Kick-off: foldable camera quadcopter drone

A consumer electronics brand wants a small camera drone for first-time pilots and has asked us to develop it and make it under contract. Its customers fly at home and in the garden, carry the drone in a bag and crash often. Plan for 100,000 a year.

What it must do:
- Show live video ahead on a phone, with the view set by hand from level to at least 70° down, and hold its place over the floor.
- Obey the brand's 2.4 GHz handset.
- Hover for 0.12 h, about 7 minutes, on one charge, and lift at least 1.4 times its own weight at full throttle.
- Weigh no more than 140 g ready to fly.
- Measure no more than 330 by 330 mm in flight, with its blade protection on.
- Pack without tools into the brand's existing carton compartment, 230 by 170 by 70 mm. The blade protection may travel separately.

What it must stand:
- A hard landing that puts 12 N upward on any one foot.
- A 7 N inward knock on the blade protection at one corner, such as its half of a wall met at 1 m/s, without anything touching the blades.
- A jammed rotor. All rotors must stop within half a second.
- Dry use, indoors and in calm weather. It need not be rainproof.

What the owner does:
- Changes the battery without tools and charges it from the micro-USB lead in the carton. A spare battery carried among coins and keys must not be shorted.
- Replaces a broken propeller with nothing more than a small screwdriver.

The arrangement, processes and suppliers are open.

---

**What the carton and the hover time ask**

The carton compartment wants a small aircraft and the hover time wants large rotors. At a working mass of 112 g each rotor lifts 0.27 N in hover. For a given lift, the ideal hover power is inversely proportional to rotor diameter.

A rigid frame inside the carton leaves two discs side by side in 170 mm, so 85 mm each at most. Propellers of 130 mm need 85/130, or 65 %, of that power. A rigid frame with 130 mm propellers and my rotor spacing is 154 + 130 = 284 mm long with the blades parked lengthwise, or 144 + 130 = 274 mm wide with them parked across. Either is too much for 230 mm. So the arms fold.

**Four arms that swing beside the body**

Each arm turns on an upright axis at x = ±42.5, y = ±57 mm, with the rotor 35.5 mm out. Open, the rotors stand 144 mm apart across and 154 mm along, so neighbouring discs clear by about 13 mm. The rear arms swing 135° forward and then the front arms 128° rearward, with the blades turned to lie side by side over the hood. Folded, the aircraft is about 166 by 142 by 55 mm.

**Turning a large rotor with a small motor**

A rotor needs about 4 mN m at 4,540 rpm in hover and 7 mN m at 5,800 rpm at full throttle. A 7 by 20 mm coreless motor gives 0.71 mN m per ampere, or 1.0 mN m at its rated 1.4 A. Direct drive therefore falls short by a factor of four, or forces a small propeller.

A 9-tooth pinion and a 47-tooth wheel, module 0.4, give a ratio of 5.22. At 90 % efficiency the rotor gets 0.71 × 1.4 × 5.22 × 0.9 = 4.7 mN m rated, and 7.3 mN m at 2.2 A for seconds. Idle losses take some of this, so I count on 4.3 and 7. That leaves no margin at full throttle.

The pinion is acetal and the wheel nylon. The wheel is pressed on a headed stainless shaft, 1.96 mm where it runs in two 2 mm sintered bronze bushes whose centres are 15.8 mm apart. At rest the rotor sinks by its 0.3 mm of float. The shaft's head is 0.5 mm high, which then leaves 0.2 mm to the pod cover; a 0.7 mm head would touch it. A nylon hub is pressed on the shaft's upper end and carries the polypropylene propeller on two flats, held by one screw under a push-on cap.

**A fold that holds, carries a landing and passes two wires**

The arm's root is a ring between a lug of each shell. It turns on a hollow journal moulded on the lower lug. The upper lug's post is screwed down inside the journal, so both lugs share the load. A plain steel pin would also serve as an axis, but would add a piece at each corner and still need a screw to tie the lugs together.

A sprung tongue in the lower lug presses a ridge into a notch of the ring, open and folded. It holds about 70 mN m open. The rotor's reaction is 7 mN m, so throttle cannot fold an arm, yet a crash can.

A landing puts 12 N at 35.5 + 16.3 = 51.8 mm from the fold axis, or 622 N mm. If the 8.8 mm high bore took this alone, each end would see about 70 N. The ring's flat faces share it. A rib in each front lug leads the load past the tongue's slit into the bilge.

The motor's two 0.8 mm leads wedge in a 1.5 mm keyhole in the ring, pass round the journal and wedge again in a fork on the lug. Folding flexes only the short length between.

**Keeping walls off the blades**

Each rotor has a plug-in loop guard whose rim lies 77 mm from the rotor axis. That leaves about 10 mm to the blade tips. A full ring round each disc would protect more, but neighbouring discs have only 13 mm between them.

The guard is ABS. Polypropylene would survive bending better, but it is less stiff, and I estimate that its rim would reach the blades below 5 N. Two sprung prongs hold the plug, and a keel in the pod lets it in one way up only.

**One cell that slides out at the tail**

Hover takes 4.5 A at 3.7 V, or 17 W. In 0.12 h that is 0.54 Ah, 83 % of a 650 mAh cell. Full throttle takes 9 A, or 14 C, from a cell rated at 25 C.

The cell, its protection board and a micro-USB charger sit in a welded ABS case with a moulded latch. The case's two terminals lie 1.2 mm below the ribs beside them, so a coin or the flat of a key laid across the ribs touches neither. Phosphor bronze hairpins meet them with 2.6 to 3.7 N. Each hairpin leans on a buttress of the bay, which keeps that force off its solder joints.

**Boards and cameras**

The flight board, 28 by 48 mm, sits over the battery bay and carries the radio, sensors and two switches for each motor, one to drive it and one to short its leads as a brake. A 3 milliohm shunt lets it see the 5.6 A of a jammed rotor and cut the power to all motors within 0.1 s.

Without brakes the free rotors would coast for about a second. A motor that draws 5.6 A at 3.7 V has 0.66 ohm, and I estimate a rotor's inertia, gears and motor included, at 2.1 × 10⁻⁶ kg m². With its leads shorted it slows with a time constant of 2.1 × 10⁻⁶ × 0.66 / (0.00071 × 5.22)² = 0.10 s. At 5,800 rpm the brake gives 12.6 mN m, and idle losses add 0.4 mN m at any speed. The rotor therefore stops after ln(1 + 12.6/0.4) = 3.5 time constants, or 0.35 s, even without the air's drag.

A bought Wi-Fi board serves two cameras. One looks down to measure drift. The other tilts on two pins, and a squeezed O-ring on each holds the angle. Moulded stops set 0 and 80°.

**What moulding asks of the shapes**

At 100,000 a year the shells are injection moulded in PC/ABS and the arms, guards and battery case in ABS, mostly with 1.0 mm walls and 0.8° of draft. Where the mould halves shut on each other at windows, most faces lean 3°. Arms and propellers each come in two mirrored hands, one for each diagonal, so each needs two moulds.

The contacts and terminals are stamped, the shaft is cold headed and ground, and the barometer's foam is die cut. Motors, bushes, cameras, charger, cell, connectors and screws are bought.

**Order of assembly and service**

1. Press the bushes and the motor into each arm, put in the shaft with its wheel, press on the hub and screw on the pod cover.
2. Lay the tilting camera in the lower shell and screw on the belly cover with the Wi-Fi board.
3. Screw in the flight board, press on the nose, set the arms on their journals and plug in all leads, with everything in sight.
4. Close the upper shell with eight screws from below.
5. Fit propellers, caps, guards and battery.

A worn motor or gear is mended by changing the arm, which means opening the body.

**Check against the brief**

- Video, tilt to 70°: tilt met, 80°. Video and holding place: to be tested.
- 2.4 GHz handset: radio provided, link to be tested.
- Hover 0.12 h: to be tested. At 112 g it takes 83 % of a new cell's charge. At 128 g the power would grow by (128/112)^1.5 = 1.22 and take slightly more than the cell holds.
- Lift 1.4 times weight: the square of 5,800/4,540 gives 1.63. I expect about 1.52 in practice at 112 g. At 128 g that would fall to 1.33 and miss the target. To be tested. Stronger motors and a larger cell add to the 128 g, so they must be sized for the full 140 g, and their own weight worked out within it. The battery case must grow with the cell, and the arms too if the motors are thicker.
- 140 g: estimated at 112 g. A cautious sum of the pieces gives 128 g. The stronger motors and larger cell come on top. To be weighed.
- 330 by 330 mm in flight: met, about 291 by 289 mm.
- Carton, 230 by 170 by 70 mm: met, about 166 by 142 by 55 mm, guards off.
- 12 N on one foot: to be tested. I estimate about 40 MPa at the slits' ends and the post's root, against a yield of about 55 MPa for the shells' PC/ABS, with a higher peak in the root's skin. ABS would cost a little less and save 2 g, but it yields at about 42 MPa and leaves next to nothing for that peak. A drop from half a metre is beyond this.
- 7 N on a guard: to be tested. I estimate 1.1 mm left to the blades. A harder knock will reach them.
- Jammed rotor: to be tested. Power is cut within 0.1 s and the brakes take about 0.35 s, so I expect 0.45 s in all. The test must also show that the controller doesn't take a burst of throttle for a jam. At full throttle a jam raises the cell's current to 9 − 2.2 + 5.6 = 12.4 A, above the 12 A of its protection board. If that trips first, the brakes lose their supply and the rotors coast for about a second, so the cell needs a protection board that carries this current for longer than 0.1 s. The stronger motors change both sums, which have to be done again with them.
- Dry use: met. The vents and gears are unsealed.
- Battery change and charging: met by the latch and the socket.
- Shorting: likely to miss, to be tested. A single coin or the flat of a key laid across the ribs cannot bridge the terminals, but a key's teeth, a bunch of keys or a chain could reach into both gaps. The terminals must sit in slots too narrow for any of these, with thin blades in place of the hairpins.
- Propeller change: met, one screw. A small screwdriver turns it, after lifting the cap by its 0.55 mm overhang.

The model that follows doesn't yet have these motors, cell, protection board and terminals. The terminals and the protection board hold up its release because people could get hurt, the motors and cell because lift and hover time depend on them.

design.py (build123d, millimetres) builds the pieces and their assembly, and ends with product, the parts list, where each made piece names the folder of its shop programs. Part 1 of 3:

FILE: design.py
"""Folding camera quadcopter with four geared rotors. The nose points to -y, the aircraft's left is +x."""

import math
from functools import cache

from build123d import *


WALL = 1.0
SHELL_WALL = 1.0
RIB = 1.0
DRAFT = 0.8  # degrees
SHUT_OFF = 3  # degrees, on the edges of windows, where the mould's halves shut on each other
INSIDE_R, ROOT_R = 0.5, 0.3  # inside corners between walls, and the roots of the front lugs and of bosses
GATE_ROOM = 0.55  # clears the mark that a gate leaves on the next piece
PLAY = 0.1  # a side, between moulded faces
FIT = 2 * PLAY
PEG_GRIP, GRIP, KNURL_GRIP = 0.03, 0.04, 0.08  # interference of pegs, of plugs, and over a knurl, on the diameter
CRUSH, BUSH_RIB_W, CAP_RIB_W = 0.1, 0.3, 0.8  # interference and widths of the ribs that yield to hold bushes and caps

# Screws: (diameter, length), clearance hole, pilot, boss, counterbore
SHELL_SCREW, SHELL_CLEAR, SHELL_PILOT, SHELL_BOSS, SHELL_SINK = (1.7, 6), 1.9, 1.3, 3.7, 3.7
SMALL_SCREW, SMALL_CLEAR, SMALL_PILOT, SMALL_BOSS, SMALL_SINK = (1.4, 4), 1.6, 1.1, 3.2, 3.1
SEAT = 1.0  # plastic under a screw's head

# Skeleton
PIVOT_X, PIVOT_Y = 42.5, 57
SWEEP = 34  # of the open arms, from abeam
ARM = 35.5  # pivot to rotor
FRONT_FOLD, REAR_FOLD = 128, 135
FRONT_STOW, REAR_STOW = -26, -17  # of the left blades to their arms, mirrored on the right: folded, they lie side by side, slanting over the hood

# Body. Plans are the left half, from nose to tail
SEAM_Z, BELLY_Z = 21, 12
FLANK_X, TAIL_Y, NOSE_JOINT_Y = 20.6, 58.5, -64
HEAD_PLAN = [(13.6, -76.8), (25.7, -69.5), (28.7, -58), (29.9, -44), (29.7, -28.4), (16, -11.2)]
WAIST_PLAN = [(FLANK_X, -68), (FLANK_X, 54), (17.5, TAIL_Y)]
# Roofs, a row at each y: y, crown z, ridge x, ridge z, slope of the shoulder
HEAD_ROOF = [(-80, 31.6, 18, 31, 45), (-70, 37.6, 22.2, 36.1, 48), (-60, 40.3, 25.4, 37.6, 54), (-50, 42, 27.4, 38.5, 56),
             (-40, 43.1, 28.1, 39.2, 57), (-30, 43.6, 28.2, 39.6, 58), (-20, 43.7, 28.2, 39.7, 58), (-10, 43.5, 28.2, 39.6, 58)]
HOOD_ROOF = [(-70, 36.4, 12.5, 35.6, 35), (-60, 42.2, 13.6, 41.3, 36), (-50, 44.1, 15, 43.1, 38), (-40, 44.9, 16, 43.7, 40),
             (-30, 45.2, 16.6, 43.8, 42), (-20, 45.2, 17, 43.6, 46), (-10, 44.9, 17, 43.2, 48), (0, 44.3, 16.9, 42.7, 48),
             (10, 43.6, 16.7, 42, 47), (20, 42.7, 16.4, 41.2, 44), (30, 41.6, 16.1, 40.3, 42), (40, 40.3, 15.7, 39.2, 38),
             (50, 38.9, 15.2, 38, 33), (60, 37.3, 14.7, 36.6, 28)]
HOOD_EDGE_R, HEAD_EDGE_R = 3.5, 1.8
BROW = [(13.5, 32.3), (21, 34.3), (25, 31), (31, 27)]  # x, z of the seam over the nose
SCOOP_X, SCOOP_Z, SCOOP_SAG, SCOOP_FRONT_Y = 12.4, 36.9, 1.0, -73
GRILLE_Y, GRILLE_DEPTH, GRILLE_SEAT_Z, GRILLE_TOP_Z = -60.2, 4.9, 36.5, 41.8
GRILLE_RIBS, GRILLE_RIB_DEPTH = 16, 0.7
GRILLE_SEAT_X, GRILLE_SEAT_R = SCOOP_X + 0.15, 1  # its half width, and its corners inside the shell
GRILLE_SCREW = (7, -1.9)
GRILLE_GATE_Y, GRILLE_GATE_D = -2, 1.2  # under its middle rib, over a hole in the seat
GRILLE_LIP = (0.8, 0.25)  # the step in the hood's edge behind it
TAIL_DIP_X, TAIL_DIP_R, TAIL_DIP = 13, 3, [(43.5, 38.3), (60, 36.6)]  # y, z of its floor
BUTTON_Y, BUTTON_D, BUTTON_NECK, BUTTON_NECK_L, BUTTON_DISH, BUTTON_Z, BUTTON_LEAN = -4.6, 8, 3, 8, 5.4, 44.6, 3.6
BUTTON_ROOT, BUTTON_ROOT_Z, BUTTON_T, BUTTON_PEGS, BUTTON_PEG = 13, 38.6, 1.2, (3.4, 15.2), 1.4  # its tongue runs on under the roof
BUTTON_SCREW = (0, BUTTON_Y + BUTTON_PEGS[1])
BUTTON_GAP, SLIT = 0.8, 1.0
VENT_Y, VENT_PITCH, VENT_X, VENT_SIZE, VENT_SLANT = 20.5, 5.8, 18, (4.4, 1.6), 42
EYE_Y, EYE_Z, EYE_D, EYE_PUPIL, EYE_DEPTH = 9.5, 28.8, 5.4, 2.4, 0.8  # the round boss sunk in each flank
# Lower shell: z and plan of the rim, its land, the bilge and the belly
RIM_PLAN = [(27.1, NOSE_JOINT_Y), *HEAD_PLAN[2:5], (FLANK_X, -17), *WAIST_PLAN[1:]]
LAND_Z, BILGE_Z, CHIN_R = 18.7, 16.5, 2.5
LAND_PLAN = [(24, -63.9), (27, -57.6), (29.7, -44), (29.6, -28.5), (20.55, -17.1), (20.55, 53.95), (17.45, 58.4)]
BILGE_PLAN = [(17.2, -63.8), (19, -57), (25.5, -43.5), (27, -28.8), (20.2, -17.3), (20.2, 53.9), (17.3, 58.3)]
BELLY_PLAN = [(15.6, -63.4), (16.8, -56), (18.4, -43), (18.5, -29), (18.4, -17.5), (18.4, 53.3), (17, 58)]
BAY_X, BAY_TOP_Z, BAY_LEAD_IN, HATCH_X, HATCH_Y, DUCT_X = 14.4, 23.3, 0.45, 16, (-51, -17.2, -11.5), 3.5
RAIL_Z, BAY_GAPS = 14.5, [(-11, -2.2), (3.2, 25.8), (33.2, 52.8)]  # the bay is a low rail and three hoops
BELLY_WINDOW = (21, 22, 48)  # y, width, length; it cools the battery
DECK_Z = BAY_TOP_Z + SHELL_WALL
COVER_SCREWS = [(12.2, -55.6), (16.1, -5), (16.1, 50)]
FRONT_SCREW, REAR_SCREW_U = (22.3, -57), -22
NOSE_PEG, NOSE_PEG_D, NOSE_PEG_H = (FRONT_SCREW[0], -61.3), 1.4, 3  # the nose is pressed on two pegs, and stays until the screws are in
COVER_VENTS, COVER_VENT_PITCH, COVER_VENT_SIZE, COVER_VENT_Y = 5, 3, (1.8, 24), -36
SPRUE, SPRUE_D = (16.2, 0.5), 2.6  # on the lower shell, over a pocket of the belly cover
RIM_GATE_Y, RIM_GATE_W = -6, 4  # under the upper shell's right rim, over a relief in the lower one's
STAY, STAY_Y = 1.3, (0.5, 29.3)  # ribs that locate the upper shell

# Lugs, each about its pivot: x runs out along the open arm, y to the side that it folds to
LUG_R, LUG_TOP_R, LUG_BOTTOM_Z, LUG_JAW_Z, LUG_EDGE_Z, LUG_TOP_Z = 7.9, 5.7, 19, 30, 30.9, 33.3
LUG_LENGTH, LUG_DIP_ROOT_X = {"front": 23, "rear": 33}, {"front": 28, "rear": 26.5}
LUG_DIP_HALF, LUG_DIP_SLOPE, LUG_DIP_START, LUG_DIP_R = 4.6, 3, 2, 1.5
LUG_POCKET, LUG_POCKET_W = (-4.6, 0.7), 7  # the long rear lugs are cored from below, beside the tongue
STOP_U = -3.5  # at the seam
RING_DRAFT = 1.5  # degrees, on the thin cores of the arm and on its journal
JOURNAL_D, JOURNAL_CORE_D, JOURNAL_TOP_Z, POST_Z = 7.2, 5, 31.5, 26.5  # the journal runs right through the ring, and the upper lug's post is screwed down inside it
POST_D, POST_ROOT_R, POST_FOOT_D, POST_FOOT_SLOPE = 4.4, 0.8, 6.4, 20  # a shallow cone spreads the post's load into the lug's roof
POST_FOOT_Z = JOURNAL_TOP_Z + FIT
THRUST_PAD_R = 6.1
RING_WEBS = (100, 180, 260)  # between the arm's ring and its sleeve
# The lower lug's edge is a tongue with a ridge: it holds the arm with about 0.07 N m open and 0.04 folded, and gives way in a crash
DETENT_R, DETENT_ANGLE, DETENT_HIGH, DETENT_FLANK, DETENT_TOP, DETENT_LENGTH, DETENT_PRELOAD = 6.7, 131, 0.9, 35, 0.5, 1.6, 0.4
TONGUE_ROOT_U, TONGUE_BEND_U, TONGUE_SLIT_Y = -16.3, -4.5, 2.5
SLIT_END_D = {"front": 2, "rear": SLIT}  # the front slits end in the lugs' roots, in a round eye
# A motor's two leads wedge side by side in a keyhole of the ring, pass round the journal above it, and wedge in a fork of the lower lug
LEAD_GRIP, KEYHOLE_ANGLE, KEYHOLE_R, KEYHOLE_NECK = 1.5, -3, (4.8, 6.2), 1
FORK, FORK_Z = (-10.5, -3), (29.2, 31.2)
LUG_RIB_ANGLE, LUG_RIB_L, LUG_RIB_TOP_L, LUG_RIB_Z = 147, 24, 12, 26  # from each front fork to the bilge, clear of the folded arm

# Arm and pod, about the rotor's axis, x outward. Ovals are z, centre x, half length, half width
RING_R, SHOULDER_Y, BEAM_HALF, BEAM_Z, BEAM_EDGE = 7.2, 7.8, 6.9, 22.5, 1.3
ROOT_Z, ARM_TOP_Z = SEAM_Z + PLAY, LUG_JAW_Z - PLAY
POD_SEAM_Z, POD_TOP_Z = 18.3, 37
POD = [(POD_SEAM_Z, 3, 14.5, 12.5), (27.8, 3, 14.3, 12.3), (POD_TOP_Z, 1.8, 10.4, 10)]
POD_BLEND, COLLAR = 3, (7.2, 5.3, 0.8)  # the collar round the rotor's stem: outside, bore, height
BOWL = [(13, 3, 11, 9), (15.3, 3, 14.3, 12.3), POD[0]]
TURRET_TOP_Z, TURRET_R, TURRET_TOP_R, TURRET_NECK = 40.4, 6.5, 4.9, 1.3
TURRET_SLOTS, TURRET_SLOT_W, TURRET_SLOT_Z = (80, 137, -137, -80), 1.7, 34.3
POD_VENTS, POD_VENT_R, POD_VENT_SIZE = (-110, -55, 0, 55, 110), 6.6, (2.2, 2.8)
LEAD_WAY = 2.6
POD_SCREW, TAIL_SCREW_X = (10.2, 7.5), -19
FOOT = [(0, 14, 1.4, 16.3, 3.3, 17), (15.6, 10.4, 1.6, 14.4, 6.9, 17.1)]  # z, inner x and y, corner x and y, outer x
FOOT_CORE_Z = 4.5
CUP_Z, CUP_R, CUP_END_X, LOBE_R, LOBE_Z = (13, 15.6), (2.4, 4.3, 5.7), -10.7, 3, 18

# Drive
MODULE, PINION_TEETH, WHEEL_TEETH, SHIFT, BACKLASH = 0.4, 9, 47, 0.35, 0.14
MOTOR_X = -MODULE * (PINION_TEETH + WHEEL_TEETH) / 2
RATIO = WHEEL_TEETH / PINION_TEETH
MOTOR_D, MOTOR_L, MOTOR_SHAFT_D, MOTOR_SHAFT_L, MOTOR_NOSE, MOTOR_Z = 7, 20, 1, 5, (2.5, 0.5), 18.4
MOTOR_RIBS, MOTOR_RIB_W, MOTOR_GRIP, MOTOR_LEAD = (58, 180, -58), 0.4, 0.1, 0.8
PINION_Z, PINION_WIDTH, PINION_GRIP = 15, 2.7, 0.03  # the motor's maker asks for 0.03 to 0.05
WHEEL_Z, WHEEL_WIDTH, WHEEL_RIM_R, WHEEL_HUB_D, WHEEL_BOSS_D, WHEEL_SPOKES = 16, 1.7, 7.6, 4.4, 5.2, 5
SHAFT_D, SHAFT_Z, SHAFT_HEAD, SHAFT_SEAT_D, SHAFT_TIP_D, SHAFT_TOP_Z = 1.96, 15, (3.2, 0.5), 2.1, 1.7, 43.9
BUSH_BORE, BUSH_D, BUSH_L, BUSH_PROUD = 2, 4, 2, 0.3
TUBE_Z, TUBE_D, TUBE_BORE = 19.8, 6.2, 2.8
FLOAT_UP, FLOAT_DOWN = 0.2, 0.3  # of the rotor
HUB_TOP_Z = TUBE_Z - BUSH_PROUD - FLOAT_UP

# Propellers: A turns clockwise, B the other way. Heights count from the centre of the cap
CAP_Z = 50.5  # one height for both hands, at which the tips pass the hood by 3.4
CAP_R, CAP_SKIRT, SPIGOT_D, SPIGOT_H, SCREW_POCKET_D = 4.6, 1.5, 6.8, 1.8, 4.2
DRUM_D, DRUM_H, STEM_D = 7.8, 2.8, 4.8
STEM_Z = POD_TOP_Z + BUSH_PROUD + FLOAT_DOWN
TANG_Z, TANG_FLATS = (CAP_Z - CAP_SKIRT - DRUM_H - PLAY, CAP_Z - 2), 3.4  # the stem ends in two flats, and a screw under the cap holds the propeller on them
# radius, leading edge y and z, trailing edge y and z, thickness
BLADE = [(2, 2.9, -2.3, -1.6, -3.6, 1.2), (8, 6, -1.5, -6.2, -5.7, 1.2), (14, 7, -1, -10.2, -6.8, 1.2), (20, 7.3, -0.7, -11.8, -6.9, 1.2),
         (29, 7.1, -0.6, -11, -6.2, 1.1), (38, 6.6, -0.5, -9.6, -5.4, 1), (47, 6, -0.45, -8.2, -4.65, 1), (56, 5.2, -0.45, -6.8, -3.95, 0.9), (65, 4.2, -0.6, -5.4, -3.2, 0.9)]
BLADE_EDGE, CAMBER, TIP_R = 0.7, 0.05, 2.5

# Guard: one shape and one turn for all four
GUARD_R, GUARD_CORNER, GUARD_SPREAD, GUARD_ROOT = 77, 11, 24.5, (11, 7.9)
GUARD_LEG_W, GUARD_RIM_W, GUARD_H, GUARD_RIM_H = 3.5, 2.5, 4.1, 3  # a bar that tapers toward the rim: 7 N there leave it clear of the blades
GUARD_BEVEL, GUARD_LAND = 0.75, 1.1  # the width of its four bevels, and the upright flank between them
GUARD_Z, GUARD_RISE, GUARD_TURN = 25.5, 17, 6  # it is turned from the arm toward the diagonal
GUARD_BLEND = [(4.7, -6), (6.6, -2.8), (11.5, -0.8)]  # along and across a leg
BAND_HALF, BAND_H, BAND_T = 10.4, 4.5, 3
# Its plug: a stiff blade between two sprung prongs. A groove in the blade's top runs on a keel in the pod, so it goes in one way up
PLUG_HALF, PLUG_H, PLUG_TIP_X, PLUG_BLADE_X, PLUG_BLADE_W, KEEL = 4.2, 3.6, 6.3, 8, 4, (1.4, 1.1)
PRONG_W, PRONG_BARB, PRONG_BACK, CATCH_X, CATCH_Y, CATCH_SILL = 1.2, 0.55, 45, 8.8, (-7, 8), 2.2

# Nose, lamps and cameras
NOSE_PLAN = [(13.4, -76.3), (25.2, -69.1), (26.7, NOSE_JOINT_Y)]
NOSE_LIP_Z = 28
LAMP_X, LAMP_Z, LAMP_CUP_D, LAMP_BACK_Y, LAMP_D = 19.8, 28.6, 7, -68, 3
BEZEL_L, BEZEL_FLANGE = 2, (8.2, 1)
TILT_Y, TILT_Z, TILT, TILT_PIN = -59.8, 16, 80, (3, 3.1)
BRAKE_CORD, BRAKE_GAP = 1, 0.8  # an O-ring on each pin, squeezed by a fifth, holds the tilt
CASE_W, CASE_H, CASE_FRONT, CASE_BACK, CASE_CORNER, CASE_WALL, LENS_D = 17, 8.9, 9.7, 1.5, 1.6, 1.1, 6.2
NAIL_NICK = (5.6, 2.6, 0.35)  # in the case's top: width, length, depth
HOOK_W, HOOK_Y, HOOK_TIP_Y, BARB, BARB_ROOM = 3, -4, -5.6, 0.45, 0.25  # the back's two snap hooks, and the room past their barbs
RECESS_X, RECESS_Y, RECESS_TOP_Z = CASE_W / 2 + BRAKE_GAP, TILT_Y + 5.6, SEAM_Z - 0.1
SENSOR_W, SENSOR_L, DOWN_CAMERA_Y = 6, 4, -17.5
WIFI_Y, WIFI_Z, WIFI_SIZE, WIFI_SCREWS = -30, 17.5, (24, 22, 0.8), [(-9.5, -8.5), (9.5, 8.5)]

# Flight board. Places count from the board's middle
BOARD_Y, BOARD_Z, BOARD_SIZE, BOARD_CORNER, BOARD_HOLES = 8, 29, (28, 48, 0.8), 2, (11.3, 21.3)
BOARD_TOP_Z = BOARD_Z + BOARD_SIZE[2]
SWITCH_W, SWITCH_H, SWITCH_BODY_H, SWITCH_TRAVEL = 6, 7, 3.5, 0.25
BUTTON_SWING = round(math.degrees((FIT + SWITCH_TRAVEL) / BUTTON_ROOT), 1)
MOTOR_SOCKETS = [(10.7, -9), (-10.7, -9), (10.7, 14.5), (-10.7, 14.5)]
LAMP_SOCKETS, VIDEO_SOCKET = [(6.7, -21), (-6.7, -21)], (0, -21)
MOTOR_SOCKET, LAMP_SOCKET, WIFI_SOCKET = (5.9, 4.5, 6, 2), (4.3, 3.2, 4.2, 1.5), (6.75, 3.2, 4.2, 1.5)  # length, width, height, plug above it
AERIAL, BAROMETER, BAROMETER_H, FOAM_SIZE, FOAM_CORNER = (2, 22.5), (0, 12), 1, (6, 6, 10), 0.8
FOAM_AT, FOAM_Z = (BAROMETER[0], BOARD_Y + BAROMETER[1]), BOARD_TOP_Z + FIT  # it hangs from the roof and sinks over the sensor, so no glue nears its port
# Each contact is a hairpin whose back lies on a buttress of the bay, level with the point of contact: its two solder tails carry no load
CONTACT_X, CONTACT_Y, CONTACT_W, STRIP = 7.5, -7.5, 5, 0.3
CONTACT_TAIL, CONTACT_TAIL_X, CONTACT_HOLE = 1, 1.3, 1.2
CONTACT_TOP_Z, CONTACT_KNEE_Z, CONTACT_SLANT, CONTACT_BEND_R, BUTTRESS_Z = BOARD_TOP_Z + 1, 13.35, 18, 0.6, 20.4
CONTACT_PRELOAD = 8  # degrees that the hairpin is made wider than it sits: 3.7 N, and 2.6 N with the battery back on its latch
CONTACT_RUNS = [(CONTACT_TOP_Z - CONTACT_KNEE_Z, 90), (0.4, 90 - CONTACT_SLANT), (6.95, 45), (1.1, 0)]  # length, then turn
BAY_FRONT_Y = CONTACT_Y - STRIP / 2

# Battery module
PACK_X, PACK_Y, PACK_Z, PACK_GRIP_X = BAY_X - 0.25, (-3, 62), (BELLY_Z + PLAY, BAY_TOP_Z - 0.2), 15.6
PACK_WALL = 1.0
PACK_RIM_Z = PACK_Z[1] - PACK_WALL
PACK_KEY, KEY_RAIL, KEY_RAIL_Y = 2.3, 2.1, (46, 57.7)  # its lower edges are cut off to pass two rails in the bay's mouth; upside down it stays outside
SHROUD_X, SHROUD_PROUD, PACK_LEAD_IN = 3.6, 1.5, (1.2, 0.6)  # a rib on each side of each terminal keeps coins and keys off; chamfers of the ribs and the lid
WELD_W, WELD_RIDGE_H = 0.5, 0.3  # the lid is moulded with a sharp ridge, which melts and fills a groove half as deep in the tray's rim
CELL_SIZE, CELL_Y, CELL_BOARD = (25, 42, 7.5), 1, 4
LATCH_Y, LATCH_W, LATCH_ROOT_Y, LATCH_HIGH, LATCH_PLAY, LATCH_SWING = (51.5, 55), 8, 43.5, 0.8, 0.3, 5
CHARGER_SIZE, CHARGER_Z, USB_SIZE = (15, 10, 0.8), PACK_Z[0] + PACK_WALL + 1.2, (7.5, 5, 2.5)  # micro-USB B; the board also stops the latch
CHARGER_Y = PACK_Y[1] - PACK_WALL - 0.3  # its rear edge
TERMINAL_W, TERMINAL_LEGS, TERMINAL_BEND_R = 6, (7.8, 6), 0.3
TERMINAL_RUNS = [(TERMINAL_LEGS[0], -90), (PACK_WALL + 0.3 - 2 * TERMINAL_BEND_R, -90), (TERMINAL_LEGS[1], 0)]

SLOPE, SHUT_SLOPE = (math.tan(math.radians(angle)) for angle in (DRAFT, SHUT_OFF))
BOTTOM = (Align.CENTER, Align.CENTER, Align.MIN)
TOP = (Align.CENTER, Align.CENTER, Align.MAX)


# ---------------------------------------------------------------- drafted features

def both_sides(half):
    return [*half, *((-x, y) for x, y in reversed(half))]


def inset(points, by):
    """An anticlockwise polygon with each side moved inward."""
    moved = []
    for before, here, after in zip([points[-1], *points], points, [*points[1:], points[0]]):
        a, b = (Vector(p[1] - q[1], q[0] - p[0]).normalized() for p, q in ((before, here), (here, after)))
        corner = Vector(here) + (a + b) * (by / (1 + a.dot(b)))
        moved.append((corner.X, corner.Y))
    return moved


def stack(*levels):
    """A faceted solid through polygons, each given as (z, points), or with a radius for its two front corners."""
    with BuildPart() as solid:
        for z, points, *radius in levels:
            with BuildSketch(Plane.XY.offset(z)) as level:
                Polygon(*points, align=None)
                if radius:
                    fillet(level.vertices().sort_by(Axis.Y)[:2], *radius)
        loft(ruled=True)
    return solid.part


def drafted(points, narrow_z, wide_z, slope=SLOPE):
    """A prism that has the given outline at narrow_z and grows by the draft toward wide_z."""
    return stack((narrow_z, points), (wide_z, inset(points, -abs(wide_z - narrow_z) * slope)))


def block(x0, x1, y0, y1, narrow_z, wide_z, slope=SLOPE):
    (x0, x1), (y0, y1) = sorted((x0, x1)), sorted((y0, y1))
    return drafted([(x0, y0), (x1, y0), (x1, y1), (x0, y1)], narrow_z, wide_z, slope)


def peg(d, narrow_z, wide_z, at=(0, 0), draft=DRAFT):
    """A drafted boss or core pin."""
    length = abs(wide_z - narrow_z)
    return Solid.make_cone(d / 2, d / 2 + length * math.tan(math.radians(draft)), length, Plane((*at, narrow_z), z_dir=(0, 0, wide_z - narrow_z)))


def rod(d, z0, z1, at=(0, 0)):
    return Solid.make_cylinder(d / 2, z1 - z0, Plane((*at, z0)))


def stadium(x0, x1, *levels):
    """A round-ended bar from x0 to x1 through levels of (z, radius)."""
    with BuildPart() as solid:
        for z, radius in levels:
            with BuildSketch(Plane.XY.offset(z)), Locations(((x0 + x1) / 2, 0)):
                SlotCenterToCenter(abs(x1 - x0), 2 * radius)
        loft(ruled=True)
    return solid.part


def ovals(rows, wall=0.0, lift=0.0):
    with BuildPart() as solid:
        for z, x, a, b in rows:
            with BuildSketch(Plane.XY.offset(z + lift)), Locations((x, 0)):
                Ellipse(a - wall, b - wall)
        loft(ruled=True)
    return solid.part


def across(profile, half):
    """A side profile of (y, z) points, drawn out to both sides of x = 0."""
    with BuildPart() as solid:
        with BuildSketch(Plane.YZ):
            Polygon(*profile, align=None)
        extrude(amount=half, both=True)
    return solid.part


def pair(*points):
    return [(side * x, y) for x, y in points for side in (1, -1)]


def crush_ribs(inner_r, outer_r, width, z0, z1):
    """Six upright ribs round the axis."""
    with BuildPart() as ribs:
        with BuildSketch(Plane.XY.offset(z0)):
            with PolarLocations(0, 3):
                Rectangle(3 * outer_r, width)
            Circle(outer_r, mode=Mode.INTERSECT)
            Circle(inner_r, mode=Mode.SUBTRACT)
        extrude(amount=z1 - z0)
    return ribs.solids()


def fence(at, heading, reach, floor_z, seat_z, top_z):
    """A rib from a board's post, which rises past the board's edge and locates it."""
    edge, out = reach + PLAY, reach + PLAY + 1.2
    with BuildPart() as rib:
        with BuildSketch(Plane.XZ):
            Polygon((1.2, floor_z), (out + (top_z + 0.7 - floor_z) * SLOPE, floor_z), (out, top_z + 0.7), (edge + 0.4, top_z + 0.7), (edge, top_z), (edge, seat_z - 0.3), (1.2, seat_z - 0.3), align=None)
        extrude(amount=RIB, both=True)
        add(block(0, 2 * out, -RIB / 2, RIB / 2, top_z + 1, floor_z - 1), mode=Mode.INTERSECT)
    return Pos(at) * Rot(0, 0, heading) * rib.part


def screw_hole(at, head_z, from_z, sink, clear):
    """A counterbore from below, and the hole through the seat."""
    return [peg(sink, head_z, from_z, at), rod(clear, head_z - 0.5, head_z + SEAT + 0.5, at)]


# ---------------------------------------------------------------- the body's skin

def roof(rows, edge_r, wall):
    """A crowned roof with sloping shoulders, solid down to the floor."""
    with BuildPart() as solid:
        for k, (y, crown, x, z, slope) in enumerate(rows):
            before, after = rows[max(k - 1, 0)], rows[min(k + 1, len(rows) - 1)]
            drop = wall * math.hypot(1, (after[1] - before[1]) / (after[0] - before[0]))
            x, z, crown = x - wall * math.tan(math.radians(slope / 2 + 4)), z - drop, crown - drop
            foot = (x + 14, z - 14 * math.tan(math.radians(slope)))
            with BuildSketch(Plane.XZ.offset(-y)) as section:
                with BuildLine():
                    ThreePointArc((x, z), (0, crown), (-x, z))
                    Polyline((-x, z), (-foot[0], foot[1]), (-foot[0], 0), (foot[0], 0), foot, (x, z))
                make_face()
                fillet(section.vertices().sort_by(Axis.Y)[-2:], edge_r - wall)
        loft()
    return solid.part


def walls(plan, wall, bottom_z):
    """The upper shell's upright faces, widest at the seam."""
    outline = both_sides(plan)
    return stack(*((z, inset(outline, wall + (z - SEAM_Z) * SLOPE)) for z in (bottom_z, 50)))


def corner(x_side, y_side):
    """The place of a pivot, with x along its open arm."""
    return Pos(x_side * PIVOT_X, y_side * PIVOT_Y) * Rot(0, 0, math.degrees(math.atan2(y_side * math.sin(math.radians(SWEEP)), x_side * math.cos(math.radians(SWEEP)))))


def at_lugs(feature):
    """feature("front" or "rear"), drawn in a lug's own frame, at all four lugs."""
    left = [corner(1, -1) * feature("front"), corner(1, 1) * feature("rear").mirror(Plane.XZ)]
    return [*left, *(one.mirror(Plane.YZ) for one in left)]


def upper_lug(which, wall, bottom_z):
    lean = lambda z: LUG_R - wall - (z - SEAM_Z) * SLOPE
    dip = Plane((LUG_DIP_START, 0, LUG_TOP_Z - wall), z_dir=Vector(0, 0, 1).rotate(Axis.Y, -LUG_DIP_SLOPE))
    root = lambda y: (LUG_DIP_ROOT_X[which] - PIVOT_X - y * math.sin(math.radians(SWEEP))) / math.cos(math.radians(SWEEP))
    with BuildPart() as lug:
        add(stadium(-LUG_LENGTH[which], 0, (bottom_z, lean(bottom_z)), (LUG_EDGE_Z - wall / 2, lean(LUG_EDGE_Z)), (LUG_TOP_Z - wall, LUG_TOP_R - wall / 2)))
        if wall:
            fillet(lug.edges().filter_by_position(Axis.Z, LUG_JAW_Z, LUG_EDGE_Z), INSIDE_R)
            split(bisect_by=dip, keep=Keep.BOTTOM)
            fillet([edge for edge in lug.edges() if edge.bounding_box().min.Z > LUG_EDGE_Z - wall / 4], INSIDE_R)
        else:
            with BuildSketch(dip.offset(2)) as outline:
                Polygon((1, -LUG_DIP_HALF), (1, LUG_DIP_HALF), (root(LUG_DIP_HALF) - LUG_DIP_START, LUG_DIP_HALF), (root(-LUG_DIP_HALF) - LUG_DIP_START, -LUG_DIP_HALF), align=None)
                fillet(outline.vertices().sort_by(Axis.X)[:2], LUG_DIP_R)
            extrude(amount=-2, mode=Mode.SUBTRACT)
    return lug.part


def grille_seat(wall, front_y, floor_z):
    """The pocket that the grille stands in; with a wall its outside, which has round corners."""
    more = wall + (floor_z - GRILLE_SEAT_Z + wall) * SLOPE
    with BuildPart() as seat:
        add(block(-GRILLE_SEAT_X - more, GRILLE_SEAT_X + more, front_y, GRILLE_Y + more, floor_z, 48))
        if wall:
            fillet(seat.edges().filter_by_position(Axis.Z, floor_z + 1, 47).sort_by(Axis.Y)[-2:], GRILLE_SEAT_R)
    return seat.part


def scoop(wall):
    """The hollow ahead of the grille, and the grille's seat."""
    x = SCOOP_X + wall
    with BuildPart() as hollow:
        with BuildSketch(Plane.XZ.offset(-GRILLE_Y + 1)):
            with BuildLine():
                ThreePointArc((-x, SCOOP_Z + SCOOP_SAG - wall), (0, SCOOP_Z - wall), (x, SCOOP_Z + SCOOP_SAG - wall))
                Polyline((x, SCOOP_Z + SCOOP_SAG - wall), (x + 0.4, 47), (-x - 0.4, 47), (-x, SCOOP_Z + SCOOP_SAG - wall))
            make_face()
        extrude(amount=GRILLE_Y - 1 - SCOOP_FRONT_Y + 2 * wall)
        add(grille_seat(wall, GRILLE_Y - GRILLE_DEPTH - wall, GRILLE_SEAT_Z - wall))
    return hollow.part


def tail_dip(wall):
    """The sunk panel on the tail, with bevelled sides and round corners."""
    (y0, z0), (y1, z1) = TAIL_DIP
    floor = Plane((0, y0, z0 - wall), x_dir=(1, 0, 0), z_dir=(0, z0 - z1, y1 - y0))
    with BuildPart() as dip:
        for high in (0, 4):
            more = wall + high / 2
            with BuildSketch(floor.offset(high)), Locations((0, -more)):
                RectangleRounded(2 * (TAIL_DIP_X + more), 2 * (y1 - y0), TAIL_DIP_R + more, align=(Align.CENTER, Align.MIN))
        loft(ruled=True)
    return dip.part


def hood(wall):
    """The middle roof. Inside, the grille's seat runs into it with a radius."""
    with BuildPart() as solid:
        add(roof(HOOD_ROOF, HOOD_EDGE_R, wall))
        if wall:
            add(grille_seat(wall, HEAD_ROOF[0][0], LUG_JAW_Z), mode=Mode.SUBTRACT)
            fillet(solid.edges(Select.NEW).filter_by_position(Axis.Z, GRILLE_SEAT_Z - 0.5, 50), INSIDE_R)
    return solid.part


def hull(top, plan, wall, bottom_z, from_y):
    """A roof on its walls; the room in it has round corners behind from_y."""
    with BuildPart() as solid:
        add(top & walls(plan, wall, bottom_z))
        if wall:
            fillet(solid.edges().filter_by_position(Axis.Z, SEAM_Z, 50).filter_by_position(Axis.Y, from_y, TAIL_Y), INSIDE_R)
    return solid.part


@cache
def upper_skin(wall):
    """The upper shell's outside, or with a wall the room in it, which runs out past the seam."""
    bottom_z = SEAM_Z - wall
    with BuildPart() as skin:
        add(hull(hood(wall), WAIST_PLAN, wall, bottom_z, -PIVOT_Y))
        add(hull(roof(HEAD_ROOF, HEAD_EDGE_R, wall), HEAD_PLAN, wall, bottom_z, HEAD_ROOF[0][0]))
        add(at_lugs(lambda which: upper_lug(which, wall, bottom_z)))
        if not wall:
            roots = skin.edges(Select.NEW).filter_by_position(Axis.Z, SEAM_Z + 1, LUG_JAW_Z)
            fillet([edge for edge in roots if edge.center().Y > -PIVOT_Y + LUG_R], INSIDE_R)
            fillet([edge for edge in roots if edge.center().Y < -PIVOT_Y + LUG_R], ROOT_R)
        add([scoop(wall), tail_dip(wall)], mode=Mode.SUBTRACT)
    return skin.part


def jaw(which):
    """The opening of a lug: its two edges stop the arm, open and folded."""
    fold = math.radians(FRONT_FOLD if which == "front" else REAR_FOLD)
    edge = (LUG_R * math.cos(fold) - RING_R) / math.sin(fold) + 0.55
    out, stop = LUG_R + 0.6, STOP_U + (LUG_JAW_Z - ROOT_Z) * SHUT_SLOPE - 0.02
    plan = lambda u: [(stop, -out), (out, -out), (out, out), (u, out), (u, LUG_R - 3), (stop, LUG_R - 3)]
    return stack(*((z, inset(plan(u), (z - LUG_JAW_Z) * SHUT_SLOPE)) for z, u in ((LUG_JAW_Z, edge + BEAM_EDGE), (LUG_JAW_Z - BEAM_EDGE, edge), (SEAM_Z - 1, edge))))


def under_brow():
    """All that lies under the brow and ahead of the nose joint, which leans forward from the seam."""
    half, top_z = BROW[-1][0] - 1.5, 40
    with BuildPart() as solid:
        with BuildSketch(Plane.XZ.offset(-NOSE_JOINT_Y - 2)):
            Polygon(*both_sides([(BROW[-1][0], 10), *reversed(BROW)]), align=None)
        extrude(amount=20)
        add(block(-half, half, NOSE_JOINT_Y - 14, NOSE_JOINT_Y - (top_z - SEAM_Z) * SHUT_SLOPE, top_z, BELLY_Z, SHUT_SLOPE), mode=Mode.INTERSECT)
    return solid.part


def upper_openings():
    """What is open toward the seam: the nose and the battery's mouth."""
    return [under_brow(), block(-BAY_X - SHELL_WALL - PLAY, BAY_X + SHELL_WALL + PLAY, TAIL_Y - 3, TAIL_Y + 1, DECK_Z + PLAY, SEAM_Z - 1, SHUT_SLOPE)]


def shell_screws():
    """x, y and the z of the head's seat: front pair, rear pair, pivots."""
    rear = (corner(1, 1) * Pos(REAR_SCREW_U, 0)).position
    return [*((*at, SEAM_Z - SEAT) for at in pair(FRONT_SCREW, (rear.X, rear.Y))), *((*at, POST_Z - SEAT) for at in pair((PIVOT_X, -PIVOT_Y), (PIVOT_X, PIVOT_Y)))]


def grille_screws():
    return pair((GRILLE_SCREW[0], GRILLE_Y + GRILLE_SCREW[1]))


def thrust_pad(angle):
    """Holds the ring's rim down against the detent; the leads pass inside it."""
    return Rot(0, 0, angle) * block(THRUST_PAD_R, LUG_R + 2.5, -STAY / 2, STAY / 2, LUG_JAW_Z, LUG_TOP_Z)


def eye(side, wall=0.0):
    return Plane((side * (FLANK_X - (EYE_Z - SEAM_Z) * SLOPE - EYE_DEPTH - wall), EYE_Y, EYE_Z), z_dir=(side, 0, 0))


# ---------------------------------------------------------------- body pieces

@cache
def make_upper_shell():
    screws = [((x, y), z + SEAT + (RIB if k < 2 else 0)) for k, (x, y, z) in enumerate(shell_screws())]  # the front pair also clamps the nose
    bosses, posts = screws[:4], screws[4:]
    with BuildPart() as room:
        add(upper_skin(SHELL_WALL))
        add([peg(SHELL_BOSS, z, 46, at) for at, z in bosses], mode=Mode.SUBTRACT)
        fillet(room.edges(Select.NEW), ROOT_R)
        add([peg(POST_FOOT_D, POST_FOOT_Z, LUG_TOP_Z, at, 90 - POST_FOOT_SLOPE) for at, _ in posts], mode=Mode.SUBTRACT)
        add([peg(POST_D, z, 46, at) for at, z in posts], mode=Mode.SUBTRACT)
        fillet(room.edges(Select.NEW), POST_ROOT_R)
        add(at_lugs(lambda which: jaw(which) - rod(JOURNAL_CORE_D, BELLY_Z, LUG_TOP_Z)))
        for angle in (DETENT_ANGLE, -DETENT_ANGLE):
            add(at_lugs(lambda which: thrust_pad(angle)), mode=Mode.SUBTRACT)
        for at in pair((BUTTON_PEGS[0], BUTTON_Y + BUTTON_PEGS[1])):  # pegs for the button
            add(peg(BUTTON_PEG, BUTTON_ROOT_Z - BUTTON_T, 46, at), mode=Mode.SUBTRACT)
        add(peg(SMALL_BOSS, BUTTON_ROOT_Z, 46, BUTTON_SCREW), mode=Mode.SUBTRACT)
        seat_z = FOAM_Z + FOAM_SIZE[2]  # a ring for the barometer's foam
        add(peg(FOAM_SIZE[0], seat_z, 46, FOAM_AT) - peg(FOAM_SIZE[0] - 2 * SHELL_WALL, 47, seat_z - 1, FOAM_AT), mode=Mode.SUBTRACT)
        for side in (1, -1):  # a pad behind each eye
            add(block(side * (FLANK_X - EYE_DEPTH - WALL), side * FLANK_X, EYE_Y - EYE_D / 2 - RIB, EYE_Y + EYE_D / 2 + RIB, EYE_Z - EYE_D / 2 - RIB, 46), mode=Mode.SUBTRACT)
    with BuildPart() as shell:
        add(upper_skin(0))
        add([room.part, *upper_openings()], mode=Mode.SUBTRACT)
        add([peg(SHELL_PILOT - 0.05, z + SHELL_SCREW[1] - SEAT + 0.6, z - 1, at) for at, z in screws], mode=Mode.SUBTRACT)
        add(block(0.3 - SCOOP_X, SCOOP_X - 0.3, GRILLE_Y - 1, GRILLE_Y + GRILLE_LIP[0], GRILLE_SEAT_Z, 46) - roof(HOOD_ROOF, HOOD_EDGE_R, GRILLE_LIP[1]), mode=Mode.SUBTRACT)
        add([rod(SMALL_CLEAR, GRILLE_SEAT_Z - 3, GRILLE_SEAT_Z + 1, at) for at in grille_screws()], mode=Mode.SUBTRACT)
        add(rod(2 * GRILLE_GATE_D, GRILLE_SEAT_Z - 3, GRILLE_SEAT_Z + 1, (0, GRILLE_Y + GRILLE_GATE_Y)), mode=Mode.SUBTRACT)  # clears the grille's gate mark
        add(rod(SMALL_PILOT, BUTTON_ROOT_Z - 1, BUTTON_ROOT_Z + SMALL_SCREW[1] - 0.4, BUTTON_SCREW), mode=Mode.SUBTRACT)
        with BuildSketch(Plane.XY.offset(BUTTON_Z - 3)), Locations((0, BUTTON_Y)):
            Circle(BUTTON_D / 2 + BUTTON_GAP)
            Rectangle(BUTTON_NECK + 2 * BUTTON_GAP, BUTTON_NECK_L + PLAY, align=(Align.CENTER, Align.MIN))
        extrude(amount=5, mode=Mode.SUBTRACT)
        with BuildSketch(Plane.XY.offset(34)):
            for side in (1, -1):
                with Locations(*((side * (VENT_X - 0.3), VENT_Y + k * VENT_PITCH) for k in range(3))):
                    SlotOverall(VENT_SIZE[0] - 0.6, VENT_SIZE[1], rotation=side * VENT_SLANT)
        extrude(amount=10, mode=Mode.SUBTRACT)
        with BuildSketch(eye(1), eye(-1)):
            Circle(EYE_D / 2)
            Circle(EYE_PUPIL / 2, mode=Mode.SUBTRACT)
        extrude(amount=2, mode=Mode.SUBTRACT)
    return shell.part


@cache
def make_power_button():
    """About the middle of its face, which leans with the roof."""
    root_z, face = BUTTON_ROOT_Z - BUTTON_Z, Plane.XY.rotated((-BUTTON_LEAN, 0, 0))
    with BuildPart() as button:
        with BuildSketch(Plane.XY.offset(root_z - BUTTON_T)):
            Circle(BUTTON_D / 2)
            Rectangle(BUTTON_NECK, BUTTON_NECK_L, align=(Align.CENTER, Align.MIN))
        extrude(amount=BUTTON_T - root_z + 1, taper=DRAFT)
        split(bisect_by=face, keep=Keep.BOTTOM)
        with BuildSketch(face):
            Circle(BUTTON_DISH / 2)
        extrude(amount=-0.2, mode=Mode.SUBTRACT)
        add(across([(-BUTTON_D, -0.9), (BUTTON_NECK_L - 1.5, -1.8), (BUTTON_NECK_L - 1.3, -9), (-BUTTON_D, -9)], BUTTON_D), mode=Mode.SUBTRACT)
        add(peg(2.2, BOARD_TOP_Z + SWITCH_H + FIT - BUTTON_Z, -1))  # the stem
        with BuildSketch(Plane.XY.offset(root_z)):
            with Locations((0, BUTTON_NECK_L - 0.5)):
                Rectangle(BUTTON_NECK, BUTTON_PEGS[1] - BUTTON_NECK_L, align=(Align.CENTER, Align.MIN))
            with Locations((0, BUTTON_PEGS[1])):
                SlotCenterToCenter(2 * BUTTON_PEGS[0], 2 * (BUTTON_PEGS[1] - BUTTON_ROOT))
                Circle(SMALL_CLEAR / 2, mode=Mode.SUBTRACT)
            with Locations(*pair(BUTTON_PEGS)):
                Circle(BUTTON_PEG / 2 + PLAY, mode=Mode.SUBTRACT)
        extrude(amount=-BUTTON_T)
    return button.part


def lower_skin(wall):
    lift = 0.85 * wall
    return stack((BELLY_Z + wall, inset(both_sides(BELLY_PLAN), wall), CHIN_R - wall), (BILGE_Z + lift, inset(both_sides(BILGE_PLAN), wall), CHIN_R - wall),
                 (LAND_Z + lift, inset(both_sides(LAND_PLAN), wall), CHIN_R - wall), (SEAM_Z + wall, inset(both_sides(RIM_PLAN), wall), 1.3 - wall))


def bay_gaps(half):
    """Between the hoops, from the rail up."""
    return [block(-half, half, *gap, RAIL_Z, BOARD_Z, SHUT_SLOPE) for gap in BAY_GAPS]


def hollows(wall):
    """Open to the belly: the camera's recess and the battery's bay. With a wall, their outsides."""
    with BuildPart() as bay:
        add(block(-BAY_X - wall, BAY_X + wall, BAY_FRONT_Y - wall, TAIL_Y + 2, BAY_TOP_Z + wall, BELLY_Z - 1))
        if wall:
            add(bay_gaps(FLANK_X), mode=Mode.SUBTRACT)
    return [block(-RECESS_X - wall, RECESS_X + wall, NOSE_JOINT_Y - 2, RECESS_Y + wall, RECESS_TOP_Z + wall, BELLY_Z - 1), bay.part]


def hatches():
    """The way for the camera's flat cable, the hatch for what the belly cover carries, and cores in the board's front posts."""
    ways = [(DUCT_X, RECESS_Y - 1, HATCH_Y[0] + 1, TILT_Z + 3), (HATCH_X, *HATCH_Y[:2], BELLY_Z + 2), (SENSOR_W, HATCH_Y[1] - 1, HATCH_Y[2], BELLY_Z + 2)]
    return [*(block(-half, half, y0, y1, top_z, BELLY_Z - 1, SHUT_SLOPE) for half, y0, y1, top_z in ways), *(peg(1.6, BELLY_Z + 6, BELLY_Z - 1, at) for at in board_screws()[:2])]


def tilt_slot():
    """The seat of the camera's pins, open to the belly."""
    with BuildPart() as slot:
        with BuildSketch(Plane.YZ):
            with BuildLine():
                r = (TILT_PIN[0] + PLAY) / 2
                ThreePointArc((TILT_Y + r, TILT_Z), (TILT_Y, TILT_Z + r), (TILT_Y - r, TILT_Z))
                Polyline((TILT_Y - r, TILT_Z), (TILT_Y - r - PLAY, BELLY_Z - 1), (TILT_Y + r + PLAY, BELLY_Z - 1), (TILT_Y + r, TILT_Z))
            make_face()
        extrude(amount=20, both=True)
        reach = CASE_W / 2 + TILT_PIN[1] + 0.2
        add(block(-reach, reach, TILT_Y - 3, TILT_Y + 3, TILT_Z + 3, BELLY_Z - 2), mode=Mode.INTERSECT)
    return slot.part


def lower_lug(which):
    with BuildPart() as lug:
        add(stadium(-LUG_LENGTH[which], 0, (LUG_BOTTOM_Z, LUG_R - 0.3), (SEAM_Z, LUG_R)))
        if which == "rear":
            with BuildSketch(Plane.XY.offset(SEAM_Z - SEAT)), Locations(LUG_POCKET):
                RectangleRounded(LUG_LENGTH[which], LUG_POCKET_W, 1, align=Align.MAX)
            extrude(amount=LUG_BOTTOM_Z - SEAM_Z, mode=Mode.SUBTRACT)
    return lug.part


def journal(which):
    """A tube, with the socket for the upper lug's post."""
    with BuildPart() as tube:
        add(peg(JOURNAL_D - 2 * (JOURNAL_TOP_Z - ARM_TOP_Z) * math.tan(math.radians(RING_DRAFT)), JOURNAL_TOP_Z, SEAM_Z, draft=RING_DRAFT))
        add(peg(POST_D + FIT, POST_Z, JOURNAL_TOP_Z + 1), mode=Mode.SUBTRACT)
        chamfer(tube.edges().group_by(Axis.Z)[-1], 0.4)
    return tube.part


def lead_fork(which):
    """Holds the leads clear of the ring and of the upper shell's bosses; the upper lug closes it."""
    (u, v), half = FORK, LEAD_GRIP / 2
    with BuildPart() as fork:
        add(block(u - RIB / 2, u + RIB / 2, v - half - RIB, v + half + RIB, FORK_Z[1], SEAM_Z))
        add(block(u - RIB, u + RIB, v - half, v + half, FORK_Z[0], FORK_Z[1] + 1), mode=Mode.SUBTRACT)
    return fork.part


def lug_ribs(floor_z):
    """Carry a landing from the front lower lugs into the bilge, past the ends of the tongues' slits."""
    with BuildPart() as rib:
        with BuildSketch(Plane.XZ):
            Polygon((0, BELLY_Z), (LUG_RIB_L, BELLY_Z), (LUG_RIB_TOP_L, LUG_RIB_Z), (0, LUG_RIB_Z), align=None)
        extrude(amount=RIB, both=True)
        add(block(0, LUG_RIB_L, -RIB / 2, RIB / 2, LUG_RIB_Z, floor_z), mode=Mode.INTERSECT)
    left = corner(1, -1) * Pos(FORK) * Rot(0, 0, LUG_RIB_ANGLE) * rib.part
    return [left, left.mirror(Plane.YZ)]


def ridge(angles, foot, top, high, length):
    """The detent's ridge or a notch for it. Its two flanks lie along the radii at angles, set off anticlockwise by foot and top."""
    def outline(offsets):
        corners = [Vector(DETENT_R + end * length / 2, offsets[k]).rotate(Axis.Z, angles[k]) for k, end in ((0, -1), (0, 1), (1, 1), (1, -1))]
        return [(point.X, point.Y) for point in corners]
    return stack((SEAM_Z, outline(foot)), (SEAM_Z + high, outline(top)))


def ridge_angles(which, turned=0):
    """The rear ridge is wider by what the rear arm folds further, so that one notch holds either arm on its stop."""
    return DETENT_ANGLE - turned, DETENT_ANGLE - turned + (REAR_FOLD - FRONT_FOLD if which == "rear" else 0)


def flank(high):
    """Half the ridge's width at that height."""
    return DETENT_TOP / 2 + (DETENT_HIGH - high) / math.tan(math.radians(DETENT_FLANK))


def detent_ridge(which):
    return ridge(ridge_angles(which), (-flank(0), flank(0)), (-flank(DETENT_HIGH), flank(DETENT_HIGH)), DETENT_HIGH, DETENT_LENGTH)


def detent_notches():
    """In the ring, for open and for folded: one edge of each rests on the ridge's flank, and presses the arm on its stop."""
    edge, free, size = flank(PLAY + DETENT_PRELOAD), flank(0) + FIT, (DETENT_HIGH + FIT, DETENT_LENGTH + 0.6)
    return [ridge(ridge_angles("rear"), (-edge, free), (0.1 - edge, free - 0.1), *size), ridge(ridge_angles("rear", REAR_FOLD), (-free, edge), (0.1 - free, edge - 0.1), *size)]


def detent_slit(which):
    """Frees the tongue: along the lug, then abeam past the journal."""
    root, bend = Vector(TONGUE_ROOT_U + SLIT_END_D[which] / 2, TONGUE_SLIT_Y), Vector(TONGUE_BEND_U, TONGUE_SLIT_Y)
    with BuildPart() as slit:
        with BuildSketch(Plane.XY.offset(LUG_BOTTOM_Z - 0.3)):
            for end in (root, bend + Vector(1.5 * LUG_R, 0).rotate(Axis.Z, SWEEP)):
                SlotCenterPoint((bend + end) / 2, end, SLIT)
            with Locations(root):
                Circle(SLIT_END_D[which] / 2)
        extrude(amount=SEAM_Z - LUG_BOTTOM_Z + 0.6)
    return slit.part


def board_screws():
    return pair((BOARD_HOLES[0], BOARD_Y - BOARD_HOLES[1]), (BOARD_HOLES[0], BOARD_Y + BOARD_HOLES[1]))


def wifi_screws():
    return [(x, WIFI_Y + y) for x, y in WIFI_SCREWS]

def bay_mouth():
    """The lead-in under the last hoop."""
    return across([(TAIL_Y - 0.1 - 2 * BAY_LEAD_IN, BAY_TOP_Z), (TAIL_Y - 0.1 - 2 * BAY_LEAD_IN, BAY_TOP_Z - 1), (TAIL_Y, BAY_TOP_Z - 1), (TAIL_Y, BAY_TOP_Z + BAY_LEAD_IN + 0.05)], BAY_X - 0.3)


def over_seam():
    """The plan of what stands above the seam: it ends just inside the nose joint and the tail."""
    return block(-FLANK_X, FLANK_X, NOSE_JOINT_Y + 0.3, TAIL_Y - 0.3, DECK_Z + 1, SEAM_Z, SHUT_SLOPE)


def buttress(x, depth):
    """The pad that a contact leans on, from its front face to this depth behind the bay's."""
    return block(x - CONTACT_W / 2, x + CONTACT_W / 2, BAY_FRONT_Y - SHELL_WALL, BAY_FRONT_Y + depth, BUTTRESS_Z, BELLY_Z + SHELL_WALL, SHUT_SLOPE)


def rim_relief():
    """Clears the upper shell's gate mark."""
    half = RIM_GATE_W / 2 + 0.5
    return block(-FLANK_X - 1, 2 - FLANK_X, RIM_GATE_Y - half, RIM_GATE_Y + half, SEAM_Z - GATE_ROOM, SEAM_Z + 1, SHUT_SLOPE)


def nose_peg(at):
    with BuildPart() as pin:
        add(rod(NOSE_PEG_D, SEAM_Z, SEAM_Z + NOSE_PEG_H, at))
        chamfer(pin.edges().sort_by(Axis.Z)[-1], 0.3)
    return pin.part


@cache
def make_lower_shell():
    screws = shell_screws()
    with BuildPart() as room:
        add(lower_skin(SHELL_WALL))
        add([*hollows(SHELL_WALL), *lug_ribs(BELLY_Z)], mode=Mode.SUBTRACT)
        add([peg(SHELL_SINK + 2 * RIB, SEAM_Z + 2, BELLY_Z, (x, y)) for x, y, _ in screws[:2]], mode=Mode.SUBTRACT)
        add([block(x - RIB, x + RIB, NOSE_JOINT_Y, FRONT_SCREW[1], SEAM_Z + 2, BELLY_Z) for x, _ in pair(NOSE_PEG)], mode=Mode.SUBTRACT)
        add([peg(SMALL_BOSS + 0.6, BELLY_Z + 5, BELLY_Z, at) for at in pair(*COVER_SCREWS)], mode=Mode.SUBTRACT)
        reach = CASE_W / 2 + TILT_PIN[1] + 0.2 + RIB
        add(block(-reach, reach, NOSE_JOINT_Y, TILT_Y + TILT_PIN[0] / 2 + SHELL_WALL, TILT_Z + TILT_PIN[0] / 2 + SHELL_WALL, BELLY_Z), mode=Mode.SUBTRACT)
    with BuildPart() as deck:  # what of the hollows' walls stands above the seam
        add(hollows(SHELL_WALL))
        add(over_seam(), mode=Mode.INTERSECT)
    with BuildPart() as shell:
        add([lower_skin(0), *at_lugs(lower_lug)])
        add(room.part, mode=Mode.SUBTRACT)
        add([*bay_gaps(BAY_X + FIT), rim_relief()], mode=Mode.SUBTRACT)
        add([deck.part, *at_lugs(journal), *at_lugs(detent_ridge), *at_lugs(lead_fork), *lug_ribs(SEAM_Z), *map(nose_peg, pair(NOSE_PEG))])
        to_corner = math.hypot(*(size / 2 - BOARD_CORNER - hole for size, hole in zip(BOARD_SIZE, BOARD_HOLES))) + BOARD_CORNER
        for x, y in board_screws():
            floor_z = DECK_Z if y > BAY_FRONT_Y else BELLY_Z + SHELL_WALL
            add(peg(SMALL_BOSS + 0.2, BOARD_Z, floor_z, (x, y)))
            add(fence((x, y), math.copysign(45 if x > 0 else 135, y - BOARD_Y), to_corner, floor_z, BOARD_Z, BOARD_TOP_Z))
        for x, _ in pair((CONTACT_X, 0)):  # a ribbed buttress behind each contact
            add(buttress(x, 0.5))
            add(block(x - RIB / 2, x + RIB / 2, BAY_FRONT_Y - 4, BAY_FRONT_Y, BUTTRESS_Z - 0.5, BELLY_Z + SHELL_WALL))
        add(block(-2, 2, BAY_GAPS[0][1] + 0.7, BAY_GAPS[0][1] + 0.7 + SHELL_WALL, BOARD_Z - PLAY, DECK_Z))  # backs the board under the switch
        add([stay(x, y) for x, y in pair(*((FLANK_X - SHELL_WALL - 0.2, y) for y in STAY_Y))])
        add([*hollows(0), *hatches(), tilt_slot(), bay_mouth(), *at_lugs(detent_slit)], mode=Mode.SUBTRACT)
        add(block(-3, 3, NOSE_JOINT_Y + 0.1, NOSE_JOINT_Y + 1.3, TILT_Z + CASE_H / 2, RECESS_TOP_Z))  # stops the camera level
        for x, y, z in screws:
            add(screw_hole((x, y), z, BELLY_Z, JOURNAL_CORE_D if z > SEAM_Z else SHELL_SINK, SHELL_CLEAR), mode=Mode.SUBTRACT)
        add([rod(SMALL_PILOT, BELLY_Z - 1, BELLY_Z + SMALL_SCREW[1] - 0.2, at) for at in pair(*COVER_SCREWS)], mode=Mode.SUBTRACT)
        add([rod(SMALL_PILOT, BOARD_Z - SMALL_SCREW[1], BOARD_Z + 1, at) for at in board_screws()], mode=Mode.SUBTRACT)
    return shell.part


def stay(x, y):
    """A rib from the bay to the flank, which reaches up into the upper shell."""
    side = math.copysign(1, x)
    with BuildPart() as rib:
        with BuildSketch(Plane.XZ.offset(-y)):
            Polygon(*[(side * a, z) for a, z in ((BAY_X + 0.6, BELLY_Z + 0.5), (BELLY_PLAN[4][0] - 0.4, BELLY_Z + 0.5), (FLANK_X - 0.6, BILGE_Z), (FLANK_X - 0.6, SEAM_Z - 0.5), (abs(x), SEAM_Z - 0.5),
                                                   (abs(x), SEAM_Z + 1.4), (abs(x) - 0.6, SEAM_Z + 2), (BAY_X + 0.6, SEAM_Z + 2))][::int(side)], align=None)
        extrude(amount=2, both=True)
        add(block(-30, 30, y - STAY / 2, y + STAY / 2, SEAM_Z + 3, BELLY_Z), mode=Mode.INTERSECT)
    return rib.part


@cache
def make_belly_cover():
    low_z = BELLY_Z - SEAT
    tilt = math.radians(TILT)
    notch_y = TILT_Y + (CASE_H / 2 - (TILT_Z - BELLY_Z) * math.cos(tilt)) / math.sin(tilt)  # its edge stops the camera
    with BuildPart() as cover:
        add(stack((low_z, inset(both_sides(BELLY_PLAN), 0.15), CHIN_R - 0.15), (BELLY_Z, both_sides(BELLY_PLAN), CHIN_R)))
        for side in (1, -1):  # posts that close the seats of the camera's pins
            add(block(side * (RECESS_X + 0.4), side * (CASE_W / 2 + TILT_PIN[1]), TILT_Y - 1.3, TILT_Y + 1.3, TILT_Z - TILT_PIN[0] / 2 - PLAY, BELLY_Z))
        with BuildSketch(Plane.XY.offset(BELLY_Z)), Locations((0, DOWN_CAMERA_Y)):
            Rectangle(SENSOR_W + 2 * FIT + 2 * RIB, SENSOR_W + 2 * FIT + 2 * RIB)
            Rectangle(SENSOR_W + 2 * FIT, SENSOR_W + 2 * FIT, mode=Mode.SUBTRACT)
        extrude(amount=2)
        add(rod(SPRUE_D + 0.8, BELLY_Z - GATE_ROOM, BELLY_Z, SPRUE), mode=Mode.SUBTRACT)  # clears the lower shell's sprue mark
        add([peg(SMALL_BOSS, WIFI_Z, BELLY_Z, at) for at in wifi_screws()])
        for x, y in WIFI_SCREWS:
            for heading, reach in ((0, WIFI_SIZE[0] / 2 - abs(x)), (90, WIFI_SIZE[1] / 2 - abs(y))):
                add(fence((x, WIFI_Y + y), heading + 180 * (x < 0), reach, BELLY_Z, WIFI_Z, WIFI_Z + WIFI_SIZE[2]))
        with BuildSketch(Plane.XZ.offset(-KEY_RAIL_Y[1])):  # the rails that key the battery
            Polygon((BAY_X - PLAY - KEY_RAIL, BELLY_Z), (BAY_X - PLAY, BELLY_Z), (BAY_X - FIT, BELLY_Z + KEY_RAIL - 0.6), (BAY_X - PLAY - 0.6, BELLY_Z + KEY_RAIL - 0.6), align=None)
            mirror(about=Plane.YZ)
        extrude(amount=KEY_RAIL_Y[1] - KEY_RAIL_Y[0], dir=(0, -1, 0))
        add([rod(SMALL_PILOT, BELLY_Z + 0.5, WIFI_Z + 1, at) for at in wifi_screws()], mode=Mode.SUBTRACT)
        with BuildSketch(Plane.XY.offset(low_z)):
            with Locations((0, BELLY_WINDOW[0])):
                RectangleRounded(*BELLY_WINDOW[1:], 3)
            with Locations((0, notch_y)):
                Rectangle(2 * RECESS_X + 0.3, 12, align=(Align.CENTER, Align.MAX))
            with Locations((0, COVER_VENT_Y)), GridLocations(COVER_VENT_PITCH, 0, COVER_VENTS, 1):
                SlotOverall(COVER_VENT_SIZE[1], COVER_VENT_SIZE[0], rotation=90)
            with Locations((0, DOWN_CAMERA_Y)):
                Circle(LENS_D / 2)
            with Locations((0, LATCH_Y[1] + LATCH_PLAY)):  # room for a fingertip; its edge is the latch's catch
                Rectangle(LATCH_W + 3, LATCH_Y[1] - LATCH_ROOT_Y, align=(Align.CENTER, Align.MAX))
        extrude(amount=SEAT, mode=Mode.SUBTRACT)
        with Locations(*(Pos(*at, low_z) * Rot(180, 0, 0) for at in pair(*COVER_SCREWS))):
            CounterSinkHole(SMALL_CLEAR / 2, SMALL_SCREW[0], SEAT, counter_sink_angle=90)
    return cover.part


def lamp_plane(side):
    """At the back of a lamp's cup, facing forward."""
    return Plane((side * LAMP_X, LAMP_BACK_Y, LAMP_Z), x_dir=(1, 0, 0), z_dir=(0, -1, 0))


def nose_skin(wall):
    """The nose's outside; with a wall, the room in it, which is open behind and above."""
    front = NOSE_PLAN[0][1]
    lift = wall * math.hypot(1, (NOSE_LIP_Z - SEAM_Z) / (NOSE_JOINT_Y - front))
    (x0, y0), (x1, y1) = NOSE_PLAN[1:]
    plan = both_sides([*NOSE_PLAN[:2], (x1 + 2 * (x1 - x0), y1 + 2 * (y1 - y0))])
    with BuildPart() as skin:
        add(across([(front, NOSE_LIP_Z + lift), (NOSE_JOINT_Y, SEAM_Z + lift), (NOSE_JOINT_Y, 40), (front, 40)], 30))
        if not wall:
            with BuildSketch(lamp_plane(1), lamp_plane(-1)):
                RegularPolygon(LAMP_CUP_D / 2 + 1.5, 8, major_radius=False, rotation=22.5)
            extrude(amount=10)
        add(stack((SEAM_Z - 1, inset(plan, wall + 0.5)), (38, inset(plan, wall))), mode=Mode.INTERSECT)
    return skin.part
